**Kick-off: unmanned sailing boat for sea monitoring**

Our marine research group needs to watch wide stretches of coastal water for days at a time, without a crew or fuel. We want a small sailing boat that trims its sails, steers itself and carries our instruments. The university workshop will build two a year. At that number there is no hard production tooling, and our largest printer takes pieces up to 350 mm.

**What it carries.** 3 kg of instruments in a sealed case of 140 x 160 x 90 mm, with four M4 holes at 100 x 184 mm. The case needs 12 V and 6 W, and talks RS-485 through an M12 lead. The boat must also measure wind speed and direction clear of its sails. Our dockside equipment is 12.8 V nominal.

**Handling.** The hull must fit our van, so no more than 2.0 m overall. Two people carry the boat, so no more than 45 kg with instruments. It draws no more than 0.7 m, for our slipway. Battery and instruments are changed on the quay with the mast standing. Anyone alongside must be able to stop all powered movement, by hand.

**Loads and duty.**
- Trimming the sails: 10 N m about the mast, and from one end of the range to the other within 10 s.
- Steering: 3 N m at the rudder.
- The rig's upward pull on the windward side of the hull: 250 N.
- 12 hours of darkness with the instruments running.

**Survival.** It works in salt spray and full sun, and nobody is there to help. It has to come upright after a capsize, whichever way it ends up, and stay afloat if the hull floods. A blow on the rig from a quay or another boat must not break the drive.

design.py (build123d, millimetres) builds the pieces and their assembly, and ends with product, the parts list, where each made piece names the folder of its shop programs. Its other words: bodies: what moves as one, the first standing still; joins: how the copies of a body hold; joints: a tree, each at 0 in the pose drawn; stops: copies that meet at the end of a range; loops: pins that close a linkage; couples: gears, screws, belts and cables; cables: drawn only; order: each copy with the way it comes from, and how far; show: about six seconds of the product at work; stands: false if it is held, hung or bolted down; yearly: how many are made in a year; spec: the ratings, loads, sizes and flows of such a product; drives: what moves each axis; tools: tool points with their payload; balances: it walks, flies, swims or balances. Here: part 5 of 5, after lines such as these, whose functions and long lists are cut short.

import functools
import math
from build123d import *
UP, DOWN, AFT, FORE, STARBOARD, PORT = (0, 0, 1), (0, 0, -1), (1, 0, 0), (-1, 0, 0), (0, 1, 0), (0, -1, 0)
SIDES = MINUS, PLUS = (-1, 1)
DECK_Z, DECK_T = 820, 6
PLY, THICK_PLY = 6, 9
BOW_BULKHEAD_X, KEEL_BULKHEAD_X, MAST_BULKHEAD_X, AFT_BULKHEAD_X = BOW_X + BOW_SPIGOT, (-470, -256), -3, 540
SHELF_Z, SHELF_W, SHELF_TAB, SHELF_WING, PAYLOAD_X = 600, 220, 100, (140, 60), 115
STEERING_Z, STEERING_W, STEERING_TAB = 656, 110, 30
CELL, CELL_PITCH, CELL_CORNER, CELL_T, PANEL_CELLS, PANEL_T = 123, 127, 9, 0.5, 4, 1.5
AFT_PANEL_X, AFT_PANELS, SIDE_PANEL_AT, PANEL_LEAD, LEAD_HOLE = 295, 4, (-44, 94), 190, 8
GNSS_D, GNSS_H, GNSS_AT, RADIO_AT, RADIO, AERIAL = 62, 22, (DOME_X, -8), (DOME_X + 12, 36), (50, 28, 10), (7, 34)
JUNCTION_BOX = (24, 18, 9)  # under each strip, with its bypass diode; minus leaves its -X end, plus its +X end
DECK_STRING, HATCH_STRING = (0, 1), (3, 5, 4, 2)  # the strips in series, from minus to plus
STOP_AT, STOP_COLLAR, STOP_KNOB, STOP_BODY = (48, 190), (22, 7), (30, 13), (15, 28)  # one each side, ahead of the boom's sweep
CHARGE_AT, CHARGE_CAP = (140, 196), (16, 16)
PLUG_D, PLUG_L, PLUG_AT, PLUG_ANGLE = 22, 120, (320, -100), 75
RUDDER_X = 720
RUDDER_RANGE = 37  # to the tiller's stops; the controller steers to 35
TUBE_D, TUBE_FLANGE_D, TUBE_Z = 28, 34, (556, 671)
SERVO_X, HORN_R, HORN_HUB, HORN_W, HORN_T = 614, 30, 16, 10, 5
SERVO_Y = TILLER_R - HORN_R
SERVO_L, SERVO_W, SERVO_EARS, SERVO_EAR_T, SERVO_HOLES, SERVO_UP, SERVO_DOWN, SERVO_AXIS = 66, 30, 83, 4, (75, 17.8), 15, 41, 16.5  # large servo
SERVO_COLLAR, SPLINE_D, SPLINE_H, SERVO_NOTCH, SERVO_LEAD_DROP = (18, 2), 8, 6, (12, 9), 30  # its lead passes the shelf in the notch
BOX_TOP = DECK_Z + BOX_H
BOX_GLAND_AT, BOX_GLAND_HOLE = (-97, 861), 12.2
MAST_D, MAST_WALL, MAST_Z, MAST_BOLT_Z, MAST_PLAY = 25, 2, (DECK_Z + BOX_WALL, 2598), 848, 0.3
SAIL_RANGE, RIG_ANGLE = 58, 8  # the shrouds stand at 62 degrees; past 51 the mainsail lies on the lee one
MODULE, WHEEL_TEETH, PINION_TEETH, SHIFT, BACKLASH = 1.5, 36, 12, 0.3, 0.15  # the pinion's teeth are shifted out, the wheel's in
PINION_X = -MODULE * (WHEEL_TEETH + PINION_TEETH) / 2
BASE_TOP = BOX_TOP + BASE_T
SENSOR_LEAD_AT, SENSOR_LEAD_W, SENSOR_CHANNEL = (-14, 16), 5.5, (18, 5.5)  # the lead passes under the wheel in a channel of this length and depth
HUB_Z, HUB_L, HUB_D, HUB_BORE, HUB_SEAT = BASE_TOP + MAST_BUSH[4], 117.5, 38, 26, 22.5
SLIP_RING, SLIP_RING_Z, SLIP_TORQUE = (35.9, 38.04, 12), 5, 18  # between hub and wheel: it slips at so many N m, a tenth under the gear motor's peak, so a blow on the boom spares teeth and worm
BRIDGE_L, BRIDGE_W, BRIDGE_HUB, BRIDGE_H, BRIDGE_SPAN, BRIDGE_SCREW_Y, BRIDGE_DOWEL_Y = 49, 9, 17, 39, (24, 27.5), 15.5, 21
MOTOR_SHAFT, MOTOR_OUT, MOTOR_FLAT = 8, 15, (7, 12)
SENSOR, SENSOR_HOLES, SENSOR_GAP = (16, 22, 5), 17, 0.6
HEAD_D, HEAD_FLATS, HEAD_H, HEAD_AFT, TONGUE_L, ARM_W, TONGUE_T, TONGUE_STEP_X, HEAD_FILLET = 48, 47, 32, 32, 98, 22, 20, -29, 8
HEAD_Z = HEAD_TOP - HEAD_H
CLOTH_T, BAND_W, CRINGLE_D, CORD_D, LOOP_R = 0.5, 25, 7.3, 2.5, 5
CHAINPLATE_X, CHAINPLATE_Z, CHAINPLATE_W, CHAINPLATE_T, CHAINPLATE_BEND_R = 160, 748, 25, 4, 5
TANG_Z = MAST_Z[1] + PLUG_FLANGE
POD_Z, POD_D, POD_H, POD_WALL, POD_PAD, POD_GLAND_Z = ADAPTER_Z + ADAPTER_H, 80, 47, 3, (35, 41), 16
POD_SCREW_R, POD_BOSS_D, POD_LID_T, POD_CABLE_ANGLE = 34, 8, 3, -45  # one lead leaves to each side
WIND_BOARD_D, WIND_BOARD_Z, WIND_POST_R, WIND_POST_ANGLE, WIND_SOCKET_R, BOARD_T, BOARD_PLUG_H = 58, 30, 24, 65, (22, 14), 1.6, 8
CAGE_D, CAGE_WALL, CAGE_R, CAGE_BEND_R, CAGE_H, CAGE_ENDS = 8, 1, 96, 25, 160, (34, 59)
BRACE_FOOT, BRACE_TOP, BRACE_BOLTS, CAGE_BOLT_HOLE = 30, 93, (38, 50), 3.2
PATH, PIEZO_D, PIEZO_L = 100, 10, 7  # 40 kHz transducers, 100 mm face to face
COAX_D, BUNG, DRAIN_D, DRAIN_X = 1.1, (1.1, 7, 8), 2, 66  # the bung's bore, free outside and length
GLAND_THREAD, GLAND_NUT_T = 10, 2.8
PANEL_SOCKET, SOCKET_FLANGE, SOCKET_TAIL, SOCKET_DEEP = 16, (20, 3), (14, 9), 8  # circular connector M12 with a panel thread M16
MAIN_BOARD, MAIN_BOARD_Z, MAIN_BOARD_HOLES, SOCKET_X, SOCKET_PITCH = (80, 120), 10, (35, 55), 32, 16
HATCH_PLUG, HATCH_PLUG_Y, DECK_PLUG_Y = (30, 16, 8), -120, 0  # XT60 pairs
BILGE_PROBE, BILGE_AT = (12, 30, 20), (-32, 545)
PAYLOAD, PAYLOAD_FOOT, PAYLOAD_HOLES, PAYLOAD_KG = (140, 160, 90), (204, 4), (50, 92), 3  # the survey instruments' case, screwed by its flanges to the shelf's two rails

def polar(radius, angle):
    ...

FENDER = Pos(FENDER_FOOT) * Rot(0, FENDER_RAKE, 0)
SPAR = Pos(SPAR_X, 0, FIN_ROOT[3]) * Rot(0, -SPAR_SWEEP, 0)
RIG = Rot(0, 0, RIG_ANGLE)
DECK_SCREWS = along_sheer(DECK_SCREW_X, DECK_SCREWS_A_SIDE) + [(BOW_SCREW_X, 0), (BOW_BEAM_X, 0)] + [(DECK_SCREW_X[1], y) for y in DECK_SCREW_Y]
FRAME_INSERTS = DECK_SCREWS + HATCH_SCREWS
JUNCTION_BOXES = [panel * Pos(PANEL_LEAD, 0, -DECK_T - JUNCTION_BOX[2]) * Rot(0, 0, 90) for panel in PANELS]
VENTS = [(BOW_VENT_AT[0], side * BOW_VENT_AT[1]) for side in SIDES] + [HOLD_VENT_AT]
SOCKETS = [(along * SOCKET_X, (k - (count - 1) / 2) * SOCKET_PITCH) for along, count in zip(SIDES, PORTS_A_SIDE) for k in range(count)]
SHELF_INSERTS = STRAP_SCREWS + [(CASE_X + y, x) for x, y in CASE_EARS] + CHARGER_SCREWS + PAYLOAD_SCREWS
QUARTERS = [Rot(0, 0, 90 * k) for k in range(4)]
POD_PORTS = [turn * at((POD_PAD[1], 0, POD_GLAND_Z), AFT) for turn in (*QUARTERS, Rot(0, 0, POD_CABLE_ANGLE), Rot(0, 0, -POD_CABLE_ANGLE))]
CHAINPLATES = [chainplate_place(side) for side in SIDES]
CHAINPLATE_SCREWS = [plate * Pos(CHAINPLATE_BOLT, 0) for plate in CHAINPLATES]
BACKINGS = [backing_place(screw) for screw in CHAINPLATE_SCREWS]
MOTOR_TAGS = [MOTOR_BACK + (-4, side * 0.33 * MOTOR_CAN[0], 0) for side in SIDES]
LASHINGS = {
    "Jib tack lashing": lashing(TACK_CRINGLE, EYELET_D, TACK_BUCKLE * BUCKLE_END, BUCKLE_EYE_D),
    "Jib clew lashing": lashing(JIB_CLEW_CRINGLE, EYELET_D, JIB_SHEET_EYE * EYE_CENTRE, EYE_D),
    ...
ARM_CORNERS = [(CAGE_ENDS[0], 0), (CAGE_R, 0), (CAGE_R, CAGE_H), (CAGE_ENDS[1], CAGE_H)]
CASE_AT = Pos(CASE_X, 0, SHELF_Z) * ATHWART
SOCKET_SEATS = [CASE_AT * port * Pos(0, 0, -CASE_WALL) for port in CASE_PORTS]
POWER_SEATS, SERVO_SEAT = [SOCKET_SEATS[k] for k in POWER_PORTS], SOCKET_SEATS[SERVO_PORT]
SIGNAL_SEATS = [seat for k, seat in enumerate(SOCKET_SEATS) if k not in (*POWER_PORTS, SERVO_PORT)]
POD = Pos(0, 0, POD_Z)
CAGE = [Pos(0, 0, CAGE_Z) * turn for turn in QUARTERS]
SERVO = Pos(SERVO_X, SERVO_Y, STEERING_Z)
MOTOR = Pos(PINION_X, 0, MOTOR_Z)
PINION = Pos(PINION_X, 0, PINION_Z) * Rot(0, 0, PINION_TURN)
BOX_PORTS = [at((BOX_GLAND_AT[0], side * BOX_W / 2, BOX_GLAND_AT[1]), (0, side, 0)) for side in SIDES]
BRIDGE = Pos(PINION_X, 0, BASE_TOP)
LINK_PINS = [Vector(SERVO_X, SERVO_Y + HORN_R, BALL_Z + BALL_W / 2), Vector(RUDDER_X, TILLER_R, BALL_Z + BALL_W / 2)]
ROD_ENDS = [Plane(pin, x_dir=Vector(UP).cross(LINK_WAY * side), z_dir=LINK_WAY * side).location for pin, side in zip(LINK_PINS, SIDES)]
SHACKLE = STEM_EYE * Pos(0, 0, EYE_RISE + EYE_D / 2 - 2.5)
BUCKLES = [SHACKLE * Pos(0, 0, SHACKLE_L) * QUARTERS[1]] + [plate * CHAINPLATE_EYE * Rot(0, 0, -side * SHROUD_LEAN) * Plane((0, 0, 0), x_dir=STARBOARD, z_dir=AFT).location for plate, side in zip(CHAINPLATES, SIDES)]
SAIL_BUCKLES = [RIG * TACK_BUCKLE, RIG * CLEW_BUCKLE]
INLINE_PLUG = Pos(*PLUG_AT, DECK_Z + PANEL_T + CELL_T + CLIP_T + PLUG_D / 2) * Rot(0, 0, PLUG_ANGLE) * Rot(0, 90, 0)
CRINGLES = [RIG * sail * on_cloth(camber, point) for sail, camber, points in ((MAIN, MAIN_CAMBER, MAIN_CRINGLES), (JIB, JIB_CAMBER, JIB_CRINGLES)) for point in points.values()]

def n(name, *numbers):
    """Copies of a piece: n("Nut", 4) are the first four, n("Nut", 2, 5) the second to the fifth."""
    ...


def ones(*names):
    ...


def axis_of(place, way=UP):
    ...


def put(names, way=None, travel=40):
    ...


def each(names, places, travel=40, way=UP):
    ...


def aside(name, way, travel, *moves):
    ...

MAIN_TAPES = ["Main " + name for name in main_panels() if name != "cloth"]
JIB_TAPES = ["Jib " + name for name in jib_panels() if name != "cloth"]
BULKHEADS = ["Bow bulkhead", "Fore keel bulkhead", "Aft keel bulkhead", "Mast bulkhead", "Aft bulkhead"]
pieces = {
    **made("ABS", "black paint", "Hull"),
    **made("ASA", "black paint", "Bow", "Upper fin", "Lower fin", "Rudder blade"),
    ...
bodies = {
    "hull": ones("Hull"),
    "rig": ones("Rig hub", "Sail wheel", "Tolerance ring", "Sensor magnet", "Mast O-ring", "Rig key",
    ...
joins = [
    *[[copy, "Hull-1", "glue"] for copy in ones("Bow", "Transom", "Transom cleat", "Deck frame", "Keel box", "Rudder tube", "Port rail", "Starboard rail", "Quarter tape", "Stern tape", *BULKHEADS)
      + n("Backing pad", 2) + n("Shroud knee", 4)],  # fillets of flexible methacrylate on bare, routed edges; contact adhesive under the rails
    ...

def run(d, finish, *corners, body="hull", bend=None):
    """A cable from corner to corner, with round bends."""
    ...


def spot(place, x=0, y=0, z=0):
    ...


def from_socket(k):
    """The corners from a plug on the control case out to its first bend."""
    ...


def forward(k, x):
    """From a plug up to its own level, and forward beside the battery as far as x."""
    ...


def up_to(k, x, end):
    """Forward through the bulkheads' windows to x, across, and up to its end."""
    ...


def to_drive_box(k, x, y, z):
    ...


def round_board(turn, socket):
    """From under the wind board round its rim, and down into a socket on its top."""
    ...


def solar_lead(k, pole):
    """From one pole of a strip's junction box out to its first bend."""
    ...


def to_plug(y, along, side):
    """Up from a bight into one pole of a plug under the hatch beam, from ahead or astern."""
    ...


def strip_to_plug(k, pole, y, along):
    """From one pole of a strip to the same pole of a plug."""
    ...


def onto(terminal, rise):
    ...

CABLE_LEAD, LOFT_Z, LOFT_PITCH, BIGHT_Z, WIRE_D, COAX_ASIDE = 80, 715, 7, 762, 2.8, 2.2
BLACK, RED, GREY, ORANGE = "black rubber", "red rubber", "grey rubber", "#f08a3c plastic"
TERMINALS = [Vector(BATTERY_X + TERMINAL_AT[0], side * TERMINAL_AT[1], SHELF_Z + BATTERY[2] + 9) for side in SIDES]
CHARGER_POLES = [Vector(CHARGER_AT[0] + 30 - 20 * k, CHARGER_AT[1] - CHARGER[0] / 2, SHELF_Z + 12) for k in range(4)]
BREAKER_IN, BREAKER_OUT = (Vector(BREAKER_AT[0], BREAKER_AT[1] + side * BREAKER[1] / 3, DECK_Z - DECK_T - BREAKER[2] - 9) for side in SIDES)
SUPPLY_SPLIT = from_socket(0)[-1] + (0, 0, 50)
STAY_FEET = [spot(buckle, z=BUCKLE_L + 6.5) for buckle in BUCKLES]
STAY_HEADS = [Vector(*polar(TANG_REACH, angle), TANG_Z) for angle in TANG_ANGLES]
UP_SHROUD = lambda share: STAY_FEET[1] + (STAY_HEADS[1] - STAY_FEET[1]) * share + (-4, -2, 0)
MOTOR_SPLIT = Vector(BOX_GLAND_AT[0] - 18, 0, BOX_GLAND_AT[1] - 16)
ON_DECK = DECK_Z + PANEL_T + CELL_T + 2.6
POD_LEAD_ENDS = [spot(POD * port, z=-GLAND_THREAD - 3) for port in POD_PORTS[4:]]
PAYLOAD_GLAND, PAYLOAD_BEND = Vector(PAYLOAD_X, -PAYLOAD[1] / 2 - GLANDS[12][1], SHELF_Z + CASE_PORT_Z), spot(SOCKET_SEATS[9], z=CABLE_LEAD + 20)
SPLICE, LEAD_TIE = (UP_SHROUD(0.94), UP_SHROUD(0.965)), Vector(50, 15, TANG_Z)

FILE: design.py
# Rails
#   PV     six strips in series, 14 V 5.8 A, to the charger by the deck plug and the hatch plug; a shaded strip is passed by the diode in its junction box.
#          The charger steps up or down to 14.4 V 6 A, through its own fuse
#   BAT    the battery, 12.8 V 12 Ah, behind its own protection board; charger and charge socket feed it ahead of the breaker, so neither can power a boat that is off
#   +12V   BAT through the 10 A breaker on deck, which is the main switch, and a 7.5 A blade fuse on the main board
#   VDRIVE +12V through relay K1, whose coil runs through both stop buttons on deck and the controller's enable, in series: any one cuts both drives. The buttons latch
#   +6V    from VDRIVE by U2, 5 A, for the rudder servo (4 A at stall)
#   +5V    from +12V by U3, 1 A, for the controller, the sensors and the radio
# Drivers and inputs, by the main board's sockets
#   J1 battery, two cores of 1.5 mm2               J2 sail motor, bridge Q2 to Q5 by U4 and U5; U6 limits it to 2.1 A (1.2 A rated); the worm is its brake
#   J3 anemometer, +12V by F2 (0.2 A), RS-485      J4 sail angle sensor, I2C
#   J5 GNSS and compass, serial and I2C            J6 radio modem, serial
#   J7 stop buttons in series, +12V by F3 (0.2 A)  J8 rudder servo, +6V and its pulse; the servo holds its own driver and potentiometer
#   J9 bilge probe, analogue input                 J10 payload, +12V by F4 (0.75 A), RS-485 on the anemometer's line
# At the case's M12 sockets battery, +12V and +5V each have a pin of their own, which is left open where it isn't used
#   signal: 1 +12V, 2 ground, 3 +5V, 4 and 5 I2C or RS-485, 6 and 7 serial (6 the bilge probe), 8 the stop buttons' return
#   power:  1 the battery's plus, 3 ground, 2 and 4 the motor
#   servo:  2 +6V, 3 ground, 4 its pulse; its coding is its own, so its plug fits no other socket
# No cable crosses a joint: the mast and the anemometer stand still. Each lead unplugs at the control case, and passes its glands with the far end bare.
# Battery, breaker and stop buttons take push-on receptacles, so the deck comes away with all that it carries.
cables = [
    # forestay and shrouds, 1 x 19 wire, and the main's tack downhaul: they hold mast and sail, and their crimped thimbles and knots aren't drawn
    *[run(1.5, "stainless steel", foot, head) for foot, head in zip(STAY_FEET, STAY_HEADS)],
    run(CORD_D, "#d9d9d4 fabric", spot(CRINGLES[0], z=2), *[spot(RIG, HEAD_AFT + 10, side * (ARM_W / 2 + 6), HEAD_Z + z) for side, z in ((-1, HEAD_H), (-1, -6), (1, -6), (1, HEAD_H))], spot(CRINGLES[0], z=-2), body="rig"),
    # each panel socket's lead to the main board
    *[run(4, GREY, tail, (board.X, (board.Y + tail.Y) / 2, tail.Z), (board.X, board.Y, tail.Z - 6), board)
      for tail, board in ((spot(seat, z=-SOCKET_TAIL[1]), spot(CASE_AT, *socket, MAIN_BOARD_Z + BOARD_T)) for seat, socket in zip(SOCKET_SEATS, SOCKETS))],
    # battery to breaker; J1's cable, and its two cores to battery and breaker
    run(WIRE_D, RED, *onto(TERMINALS[1], 22)[::-1], (BREAKER_IN.X, TERMINALS[1].Y, LOFT_Z - 5), *onto(BREAKER_IN, -50)),
    run(6.3, BLACK, *from_socket(0), SUPPLY_SPLIT, bend=20),
    run(WIRE_D, BLACK, *onto(SUPPLY_SPLIT, 20)[::-1], *onto(TERMINALS[0], 22)),
    run(WIRE_D, RED, *onto(SUPPLY_SPLIT, 20)[::-1], *onto(BREAKER_OUT, -40)),
    # charger and charge socket to the battery
    *[run(WIRE_D, colour, pole, pole + (0, -20, 0), (pole.X, pole.Y - 20, terminal.Z + 36), *onto(terminal, 36)) for pole, terminal, colour in zip(CHARGER_POLES, TERMINALS, (BLACK, RED))],
    *[run(WIRE_D, colour, *onto(Vector(CHARGE_AT[0] + side * WIRE_D, CHARGE_AT[1], DECK_Z - GLAND_THREAD - 4), -52)[::-1], *onto(terminal, 46)) for side, terminal, colour in zip(SIDES, TERMINALS, (BLACK, RED))],
    # each strip's two tails, through the deck into its junction box
    *[run(WIRE_D, colour, *onto(spot(box, pole * LEAD_HOLE / 4, 0, JUNCTION_BOX[2]), DECK_T)) for box in JUNCTION_BOXES for pole, colour in ((MINUS, BLACK), (PLUS, RED))],
    # the strips in series, each one's plus to the next one's minus; both strings' ends to their plugs, with slack to lift deck or hatch; the deck's plus to the hatch's minus; the two free poles to the charger
    *[run(WIRE_D, BLACK, *solar_lead(a, PLUS), *solar_lead(b, MINUS)[::-1]) for string in (DECK_STRING, HATCH_STRING) for a, b in zip(string, string[1:])],
    *[run(WIRE_D, colour, *strip_to_plug(string[end], pole, y, along))
      for string, y, along in ((DECK_STRING, DECK_PLUG_Y, -1), (HATCH_STRING, HATCH_PLUG_Y, 1)) for end, pole, colour in ((0, MINUS, BLACK), (-1, PLUS, RED))],
    run(WIRE_D, BLACK, *to_plug(DECK_PLUG_Y, 1, PLUS)[::-1], *to_plug(HATCH_PLUG_Y, -1, MINUS)),
    *[run(WIRE_D, colour, *to_plug(*plug)[::-1], (pole.X, pole.Y - 20, BIGHT_Z), pole + (0, -20, 0), pole) for plug, pole, colour in zip(((DECK_PLUG_Y, 1, MINUS), (HATCH_PLUG_Y, -1, PLUS)), CHARGER_POLES[2:], (BLACK, RED))],
    # J2 to the sail motor
    run(4.5, BLACK, *to_drive_box(1, -3, 0, BOX_GLAND_AT[1] + 3), MOTOR_SPLIT + (8, 0, 0), MOTOR_SPLIT, bend=14),
    *[run(1.8, colour, MOTOR_SPLIT, (spot(MOTOR, *tag).X - 1, tag.Y, MOTOR_SPLIT.Z), spot(MOTOR, *tag) + (-1, 0, -1.4)) for tag, colour in zip(MOTOR_TAGS, (BLACK, RED))],
    # J3 to the inline plug on deck and up the fore side of the port shroud, out of reach of boom and sail, to a taped splice; from there supply and RS-485 reach the pod as two leads, one tied off to the masthead
    run(5, ORANGE, *to_drive_box(2, 2, -3, BOX_GLAND_AT[1]), (BOX_GLAND_AT[0], 0, BOX_GLAND_AT[1]), spot(BOX_PORTS[0], z=45), (BOX_GLAND_AT[0] + 50, -75, ON_DECK),
        (PLUG_AT[0] - 90, -10, ON_DECK), spot(INLINE_PLUG, z=PLUG_L / 2 + 55), spot(INLINE_PLUG, z=PLUG_L / 2), bend=16),
    run(5, ORANGE, spot(INLINE_PLUG, z=-PLUG_L / 2), spot(INLINE_PLUG, z=-PLUG_L / 2 - 100), (CHAINPLATE_X - 20, -272, DECK_Z + 12), UP_SHROUD(0.08) + (-16, 0, 0), UP_SHROUD(0.25), UP_SHROUD(0.82), bend=60),
    run(5, BLACK, UP_SHROUD(0.82), SPLICE[0]), run(7, BLACK, *SPLICE), run(5, BLACK, (MAST_D / 2, 0, MAST_Z[1] - 8), LEAD_TIE),
    *[run(4, BLACK, SPLICE[1], bight, spot(POD * port, z=40), end, bend=14) for bight, port, end in zip(((60, -60, TANG_Z), LEAD_TIE), POD_PORTS[4:], POD_LEAD_ENDS)],
    *[run(2, GREY, end, spot(POD, *polar(16, POD_CABLE_ANGLE / 2), POD_GLAND_Z + 6), *round_board(Rot(0, 0, POD_CABLE_ANGLE / 2), polar(WIND_SOCKET_R[1], POD_CABLE_ANGLE))) for end in POD_LEAD_ENDS],
    # the transducers' micro-coax, through their arms, beside the cage bolts and through the bungs; its plug is crimped on at the bench and passes the gland ahead of the arm
    *[run(COAX_D, GREY, *[spot(arm, x, COAX_ASIDE, z) for x, z in [(PATH / 2 + PIEZO_L, CAGE_H), *ARM_CORNERS[2:0:-1]]], spot(arm, CAGE_ENDS[0] + BUNG[2] + 3), spot(arm, 12), spot(arm, 12, 0, 10),
          *round_board(turn, polar(WIND_SOCKET_R[0], 90 * k)), bend=CAGE_BEND_R)
      for k, (arm, turn) in enumerate(zip(CAGE, QUARTERS))],
    # J4 to the sail angle sensor, inside the box and up through the gear base
    run(3, GREY, *to_drive_box(3, 2, 3, BOX_GLAND_AT[1] + 4), (*SENSOR_LEAD_AT, BOX_GLAND_AT[1] + 4), *[(SENSOR_LEAD_AT[0], SENSOR_LEAD_AT[1] + y, BASE_TOP + z) for y, z in ((0, -0.5), (SENSOR_CHANNEL[0], -0.5), (SENSOR_CHANNEL[0], BRIDGE_H + SENSOR[2] / 2))],
        spot(BRIDGE, SENSOR[0] / 2, SENSOR[1] / 2, BRIDGE_H + SENSOR[2] / 2), bend=9),
    # J5 and J6 to the dome
    run(4, BLACK, *up_to(4, KEEL_BULKHEAD_X[1] - 40, (*GNSS_AT, DECK_Z))),
    run(4, GREY, *up_to(5, KEEL_BULKHEAD_X[1] - 40, (*RADIO_AT, DECK_Z - DECK_T - RADIO[2]))),
    # J7 to the port stop button and on to the starboard one, J8 to the servo, J9 to the bilge probe, J10 to the payload
    run(3.5, RED, *forward(6, STOP_AT[0] + 3), *[(STOP_AT[0] + 3, -STOP_AT[1], z) for z in (BIGHT_Z, DECK_Z - STOP_BODY[1])]),
    run(3.5, RED, *[(STOP_AT[0] - 3, side * STOP_AT[1], z) for side, z in ((MINUS, DECK_Z - STOP_BODY[1]), (MINUS, BIGHT_Z), (PLUS, BIGHT_Z), (PLUS, DECK_Z - STOP_BODY[1]))]),
    run(4, BLACK, *from_socket(7), from_socket(7)[-1] + (0, 0, 45), (AFT_BULKHEAD_X - 20, -50, STEERING_Z + 25), (SERVO_X - 30, -68, STEERING_Z + 25), (SERVO_X, -68, STEERING_Z - SERVO_LEAD_DROP), spot(SERVO, 0, -SERVO_W / 2, -SERVO_LEAD_DROP)),
    run(3.5, GREY, *from_socket(8), (from_socket(8)[-1].X - 30, -SHELF_W / 2 - 15, SHELF_Z - 20), (PAYLOAD_X, BILGE_AT[0], BILGE_AT[1] + 15), (MAST_BULKHEAD_X + PLY + BILGE_PROBE[0], BILGE_AT[0], BILGE_AT[1] + 15)),
    run(5, BLACK, from_socket(9)[0], PAYLOAD_BEND, (PAYLOAD_X, PAYLOAD_BEND.Y, PAYLOAD_BEND.Z), PAYLOAD_GLAND),
]


def cage_arm(k):
    return aside(f"arm {k}", axis_of(CAGE[k - 1], AFT), 40, put(f"Cage arm-{k}"), *[put(f"{name}-{k}", axis_of(CAGE[k - 1], FORE), 20) for name in ("Holder", "Transducer", "Arm bung")])


def into_cage(copy, rise):
    """Between two of the cage's arms."""
    return {"put": [copy], "path": [[0, 0, rise], [110, 110, 0]]}


def strips(*numbers):
    return [put([f"Solar panel-{k}"] + n("Solar cell", PANEL_CELLS * (k - 1) + 1, PANEL_CELLS * k), UP, 20) for k in numbers] + [put([f"Junction box-{k}" for k in numbers], DOWN, 20)]


DECK_COUNT, RIG_AFT, RIG_PORT = len(DECK_SCREWS), axis_of(RIG, AFT), axis_of(RIG, PORT)
RIG_FORE, RIG_STARBOARD, DOWN_SPAR = axis_of(RIG, FORE), axis_of(RIG, STARBOARD), axis_of(SPAR, DOWN)
order = [
    # the bonded hull
    put("Hull-1"), put(ones("Bow", "Transom"), UP, 320), put(ones("Transom cleat", *BULKHEADS[:3]), UP, 320), put("Keel box-1", UP, 320),
    *aside("inner frame", UP, 320,
           put("Shelf-1"), put(n("Shelf insert", len(SHELF_INSERTS)), UP, 20), put(n("Battery chock", 2), UP, 20),
           put("Mast bulkhead-1", FORE, 20), put("Bilge probe-1", AFT, 20), put("Aft bulkhead-1", AFT, 20),
           *aside("servo shelf", AFT, 20, put("Steering shelf-1"), put(n("Nut plate", 2), DOWN, 20))),
    *[move for k in (1, 2) for move in aside(f"float {k}", UP, 260, put(f"Buoyancy block-{k}"), put(f"Fore float frame-{k}", FORE, 100), put(f"Aft float frame-{k}", AFT, 100))],
    put(n("Shroud knee", 4), UP, 220),
    *aside("sheer frame", UP, 30, put("Deck frame-1"), put(n("Deck insert", len(FRAME_INSERTS)), UP, 20), put("Mast packer-1", UP, 20), put(ones("Hatch plug", "Deck plug"), DOWN, 20)),
    *aside("stern tube", UP, 280, put("Rudder tube-1"), put("Stock bush-1", UP, 20), put("Stock bush-2", DOWN, 30), put("Stock seal-1", DOWN, 20)),
    put(ones("Quarter tape", "Stern tape"), DOWN, 250), put("Stem tape-1", FORE),
    put("Stem insert-1", axis_of(FENDER), 120), put("Fender-1", axis_of(FENDER), 120), put("Port rail-1", PORT, 60), put("Starboard rail-1", STARBOARD, 60), put("Transom strip-1", UP, 40), put(n("Corner cap", 2), UP, 30),
    *aside("stem eye", axis_of(FENDER), 130, put("Stem eye screw-1"), put("Eye nut-4", axis_of(FENDER, DOWN), 130), put("Eye washer-3", axis_of(FENDER, DOWN), 130)),
    *aside("tow eye", AFT, 40, put("Tow eye screw-1"), put("Eye nut-1", FORE), put("Eye washer-1", FORE)), *[{"put": [copy], "path": [[-80, 0, 0], [0, 0, 60]]} for copy in ("Eye washer-2", "Eye lock nut-1")],
    *each(n("Chainplate", 2), CHAINPLATES), *each(n("Chainplate screw", 2), CHAINPLATE_SCREWS),
    *[{"put": [copy], "path": [[70 * v for v in axis_of(pad, DOWN)], [-30, 0, 0], [0, 0, 110]]} for name in ("Backing pad", "Chainplate washer", "Chainplate nut") for copy, pad in zip(n(name, 2), BACKINGS)],
    # keel and rudder
    *aside("keel", DOWN_SPAR, 220, put("Keel spar-1"), put("Upper fin-1", DOWN_SPAR, 640), put("Lower fin-1", DOWN_SPAR, 340), put("Bulb-1", DOWN, 50), put(n("Bulb bolt", 2), PORT, 70)),
    put(n("Keel washer", 2), PORT, 10), put(n("Keel bolt", 2), PORT, 50), put(n("Keel washer", 3, 4), STARBOARD, 20), put(n("Keel nut", 2), STARBOARD, 20),
    *aside("blade", DOWN, 140, put("Rudder stock-1"), put("Rudder blade-1", DOWN, 160), put(n("Blade pin", 2), PORT, 20)),
    put(ones("Servo case", "Servo output"), UP, 220), put(n("Servo screw", 4), UP, 30),
    put("Tiller stop-1", UP, 40), put("Tiller-1", UP, 30), put("Tiller bolt-1", AFT, 30), put("Tiller nut-1", FORE, 15), put("Servo horn-1", UP, 20), put("Horn screw-1", UP, 20), put(n("Ball spacer", 2), UP, 20),
    *aside("link", UP, 30, put("Pushrod-1"), *each(n("Pushrod nut", 2), ROD_ENDS, 20), *[put([f"Rod end-{k}", f"Rod end ball-{k}"], axis_of(end), 20) for k, end in enumerate(ROD_ENDS, 1)]), put(n("Ball screw", 2), UP, 30),
    # the deck with the sail drive
    put("Deck gasket-1", UP, 30),
    *aside("fitted deck", UP, 60,
           put("Deck-1"), *strips(1, 2), put("GNSS compass-1", UP, 20), put(ones("Radio modem", "Main breaker"), DOWN, 50), put("Breaker boot-1", UP, 20),
           put(n("Stop switch", 2) + n("Stop knob", 2) + ones("Charge socket"), UP), put(n("Panel nut", 3), DOWN),
           put("Dome gasket-1", UP), put(n("Dome spacer", 4), UP, 20), put("Dome-1", UP, 70), put(n("Dome washer", 4), UP, 20), put(n("Dome screw", 4), UP, 30), put(n("Dome nut", 4), DOWN, 20),
           put("Deck gland-1", UP, 20), put("Gland nut M20-1", DOWN, 20), put(n("Hull vent", len(VENTS)), UP, 20), put(n("Vent nut", len(VENTS)), DOWN, 20),
           *aside("drive", UP, 40,
                  put("Drive box-1"), put("Lead grommet-1", UP, 10), put("Mast step-1", AFT, 50), *aside("aft end", AFT, 20, put("Box end-2"), put(n("Box insert", 3, 4), DOWN, 15)),
                  {"put": ones("Gearmotor", "Gearmotor can", "Gearmotor tags", "Gearmotor shaft"), "path": [[0, 0, -MOTOR_OUT - 1], [-140, 0, 0]]}, put(n("Motor washer", 2), UP, 20), put(n("Motor screw", 2), UP, 20),
                  *each(ones("Box gland", "Box vent"), BOX_PORTS, 20), *[{"put": [copy], "path": [[0, -14 * side, 0], [-70, 0, 0]]} for copy, side in zip(n("Box gland nut", 2), SIDES)],
                  *aside("gear floor", UP, 30, put("Gear base-1"), put(n("Dowel", 2), UP, 20)), put(n("Base washer", 2), UP, 20), put(n("Base screw", 2), UP, 20),
                  put("Pinion-1", UP, 30), put("Pinion screw-1", axis_of(PINION, AFT), 30), put(n("Dowel", 3, 4), UP, 20)),
           put(n("Box washer", 4), DOWN, 20), put(n("Box bolt", 4), DOWN, 30), {"put": n("Box nut", 2), "path": [[0, 0, 12], [-40, 0, 0]]},
           *aside("fore end", FORE, 20, put("Box end-1"), put(n("Box insert", 2), UP, 15)), put(n("End screw", 2), UP, 20)),
    put(n("Deck screw", DECK_COUNT), UP, 30),
    # supply and control, through the hatch's opening
    *aside("controller", UP, 230,
           put("Control case-1"), put(n("Board insert", 4) + n("Lid insert", 4), UP, 60), *each(n("Power socket", 2) + ones("Servo socket") + n("Signal socket", 7), [*POWER_SEATS, SERVO_SEAT, *SIGNAL_SEATS], 15, DOWN), *each(n("Socket nut", 10), SOCKET_SEATS, 15),
           put("Main board-1", UP, 60), put(n("Board screw", 4), UP, 60), put("Case gasket-1", UP, 20), put(n("Case spacer", 4), UP, 20), put("Case lid-1", UP, 20), put(n("Case lid screw", 4), UP, 20)),
    put(n("Case screw", 4), UP, 30), *each(n("Power plug", 2) + ones("Servo plug") + n("Signal plug", 7), [*POWER_SEATS, SERVO_SEAT, *SIGNAL_SEATS], 15),
    *[{"put": names, "path": [[0, 0, 80], [230, 0, 0], [0, 0, 160]]} for names in (ones("Payload"), n("Payload screw", 4))],
    put("Battery-1", UP, 230), *aside("hold-down", UP, 230, put("Battery strap-1"), put("Strap pad-1", DOWN, 110)), put("Charger-1", UP, 230), put(n("Shelf screw", 4), UP, 230),
    *aside("fitted hatch", UP, 40, put("Hatch-1"), *strips(3, 4, 5, 6), put("Plug clip-1", UP, 30)), put(n("Deck screw", DECK_COUNT + 1, len(FRAME_INSERTS)), UP, 30), put("Inline plug-1", UP, 30),
    # mast and rig: the mast's ground foot goes down through hub, gear base and step
    *aside("hub", UP, 60,
           put("Rig hub-1"), put("Tolerance ring-1", DOWN, 30), put("Sail wheel-1", DOWN, 30), put("Sensor magnet-1", UP, 100), put("Mast O-ring-1", UP, 30), put("Mast bush-1", DOWN, 30), put("Mast bush-2", UP, 30)),
    put("Mast-1", UP, 230), put("Mast bung-1", UP, 120), put("Mast washer-1", PORT, 20), put("Mast bolt-1", PORT, 70), put("Mast washer-2", STARBOARD, 20), put("Mast nut-1", STARBOARD, 20),
    *aside("bridge", UP, 40, put("Pinion bridge-1"), put("Pinion bush-1", DOWN), put("Angle sensor-1", UP, 20), put(n("Sensor screw", 2), UP, 20)), put(n("Bridge screw", 2), UP),
    put("Hood O-ring-1", UP, 1700), *aside("gear cover", UP, 1700, put("Hood-1"), put("Hub seal-1", UP, 20)), put(n("Hood screw", 2), UP, 20), put(n("Hood nut", 2), DOWN, 20), put("Rig key-1", RIG_FORE, 20),
    *aside("yoke", UP, 1720,
           put("Rig head-1"), put("Boom crank-1", RIG_AFT, 20), put(ones("Lower crank screw", "Upper crank screw"), RIG_AFT, 50),
           put("Aft boom-1", RIG_AFT, 50), put("Aft boom bolt-1", RIG_PORT), put("Aft boom nut-1", RIG_STARBOARD, 20), put("Chafe sleeve-1", RIG_AFT, 670), put("Clew sleeve-1", RIG_AFT, 70),
           put("Root sleeve-1", DOWN, 30), put("Fore boom-1", RIG_FORE, 90), put("Tip sleeve-1", RIG_FORE, 60), put("Fore boom bolt-1", UP, 60),
           *[move for eye, nut in (("Tack eye", "Eye nut-2"), ("Sheet eye", "Eye nut-3"), ("Clew eye", "Clew nut-1")) for move in aside(eye.lower(), UP, 90, put(f"{eye} screw-1"), put(nut, DOWN, 90))],
           put(n("Eye lock nut", 2, 4) + ones("Clew lock nut"), DOWN, 20)),
    put("Head screw-1", RIG_PORT, 20), put("Head screw-2", RIG_STARBOARD, 20), put("Thrust washer-1", UP, 1580), put("Collar-1", UP, 1580), put("Collar screw-1", STARBOARD, 20),
    *aside("main", UP, 1560,
           put("Mainsail-1"), *[put(copy, way, 30) for name in MAIN_TAPES for copy, way in zip(n(name, 2), (RIG_PORT, RIG_STARBOARD))], put(n("Eyelet", 3), RIG_PORT, 30), put("Luff sleeve-1", RIG_FORE),
           *[put(copy, DOWN, 1100) for copy in n("Sleeve band", 4)[::-1]], put("Head band-1", UP, 100)),
    put("Ring pin-1", PORT), put("Ring washer-1", UP, 100), *aside("head swivel", UP, 100, put("Head ring-1"), put("Ring bush-1", DOWN, 20)),
    *aside("headsail", RIG_FORE, 100, put("Jib-1"), *[put(copy, way, 30) for name in JIB_TAPES for copy, way in zip(n(name, 2), (RIG_PORT, RIG_STARBOARD))], put(n("Eyelet", 4, 6), RIG_PORT, 30)),
    *each(n("Sail turnbuckle", 2), SAIL_BUCKLES, 20), *each(n("Sail jaw screw", 2), SAIL_BUCKLES, 25, PORT), *each(n("Sail jaw nut", 2), SAIL_BUCKLES, 15, STARBOARD),
    *[{"put": [f"{cord}-1"], "in_place": "tied"} for cord in (*LASHINGS, "Jib sheet")],
    put("Masthead plug-1", UP, 50), put("Plug bolt-1", PORT), put("Plug nut-1", STARBOARD, 20), put("Stay tang-1", UP, 90), put("Tang collar-1", UP, 90), put("Tang screw-1", AFT, 20),
    put("Jaw shim-1", PORT, 10), put("Jaw shim-2", STARBOARD, 10), put("Stem shackle-1", axis_of(SHACKLE)), put("Shackle screw-1", PORT, 30), put("Shackle nut-1", STARBOARD, 15),
    *[put(copy, axis_of(buckle, (0, side, 0)), 10) for copy, (buckle, side) in zip(n("Jaw shim", 3, 4) + n("Jaw washer", 4), [(buckle, side) for buckle in BUCKLES for side in SIDES])],
    *each(n("Turnbuckle", 3), BUCKLES), *each(n("Jaw screw", 3), BUCKLES, 25, PORT), *each(n("Jaw nut", 3), BUCKLES, 15, STARBOARD),

    # the anemometer
    *aside("anemometer", UP, 50,
           put("Adapter-1"), put("Pod-1", UP, 20), put(n("Pod screw", 3), UP, 60),
           *[put([f"Arm gland-{k}", f"Arm gland seal-{k}"], axis_of(port), 15) for k, port in enumerate(POD_PORTS[:4], 1)], *each(n("Gland M12", 2), POD_PORTS[4:], 15),
           *each(n("Gland nut M16", 4) + n("Gland nut M12", 2), POD_PORTS, 6, DOWN),
           *cage_arm(1), put("Lower brace-1", STARBOARD, 100), *cage_arm(3), put("Upper brace-1", UP, 150), *cage_arm(2), *cage_arm(4),
           *each(n("Cage bolt", 8), [arm for arm in CAGE for _ in BRACE_BOLTS], 25, AFT), put("Cage bolt-9", UP, 25), *each(n("Cage nut", 8), [arm for arm in CAGE for _ in BRACE_BOLTS], 10, FORE), into_cage("Cage nut-9", -12),
           into_cage("Wind board-1", 30), put(n("Wind board screw", 2), UP, 160), into_cage("Pod gasket-1", 10), put(n("Pod spacer", 4), UP, 20), into_cage("Pod lid-1", 10), put(n("Pod lid screw", 4), UP, 20)),
    put("Adapter bolt-1", PORT, 50), put("Adapter nut-1", STARBOARD, 20),
]

product = {
    "name": "Autonomous sailing drone with a balanced rig and an ultrasonic anemometer",
    "yearly": 2,  # research boats, built in a university's workshop
    "pieces": pieces,
    "bodies": bodies,
    "joins": joins,
    "joints": [
        {"name": "sail", "type": "hinge", "on": "hull", "moves": "rig", "at": [0, 0, HUB_Z + HUB_L / 2], "axis": UP, "range": [-SAIL_RANGE - RIG_ANGLE, SAIL_RANGE - RIG_ANGLE]},
        {"name": "sail motor", "type": "hinge", "on": "hull", "moves": "pinion", "at": [PINION_X, 0, BOX_TOP], "axis": UP},
        {"name": "rudder", "type": "hinge", "on": "hull", "moves": "rudder", "at": [RUDDER_X, 0, sum(TUBE_Z) / 2], "axis": UP, "range": [-RUDDER_RANGE, RUDDER_RANGE]},
        {"name": "servo", "type": "hinge", "on": "hull", "moves": "horn", "at": [SERVO_X, SERVO_Y, STEERING_Z + SERVO_UP], "axis": UP},
        {"name": "tiller pin", "type": "hinge", "on": "rudder", "moves": "pushrod", "at": list(LINK_PINS[1]), "axis": UP},  # a rod end's ball; the linkage is flat, so it only turns about the upright
    ],
    "loops": [{"type": "ball", "between": ["pushrod", "horn"], "at": list(LINK_PINS[0]), "axis": UP}],
    "stops": [{"joint": "rudder", "at": side * RUDDER_RANGE, "between": ["Tiller-1", "Tiller stop-1"]} for side in SIDES],
    "couples": [{"follows": "sail motor", "drive": "sail", "ratio": -WHEEL_TEETH / PINION_TEETH, "between": ["Pinion-1", "Sail wheel-1"]}],
    "drives": [
        {"joint": "sail", "by": ["Gearmotor-1", "Gearmotor shaft-1"], "rated": 10, "peak": SLIP_TORQUE, "speed": 16, "brake": True},  # 3.5 N m at 8 rpm, times 3, and at most what the ring passes; no brake but a worm that locks itself
        {"joint": "rudder", "by": ["Servo case-1", "Servo output-1"], "rated": 3.2, "peak": 9.7, "speed": 200},  # 6.5 N m at stall and a third of it for good, times 45 / 30
    ],
    "tools": [{"on": "Shelf-1", "at": [PAYLOAD_X, 0, SHELF_Z], "payload_kg": PAYLOAD_KG}],  # survey instruments below deck
    "balances": True,  # it floats, and the bulb rights it from up to about 150 degrees of heel; keel up, it needs a wave to roll it that far back
    "stands": False,
    "cables": cables,
    "order": order,
    "show": [
        {"move": {"sail": 42, "rudder": -12}, "seconds": 1.5},
        {"move": {"sail": 4, "rudder": 32}, "seconds": 1.5},
        {"move": {"sail": -58, "rudder": -30}, "seconds": 2},
        {"move": {"sail": 0, "rudder": 0}, "seconds": 1.5},
    ],
    "spec": {
        "grams": 37000,
        "volts": 12.8,
        "loads": [{"joint": "sail", "newton_metres": 10}, {"joint": "rudder", "newton_metres": 3},
                  {"on": "Chainplate-1", "newtons": 250, "way": UP, "at": list(BUCKLES[1].position)}],  # the weather shroud at the greatest righting moment
    },
}
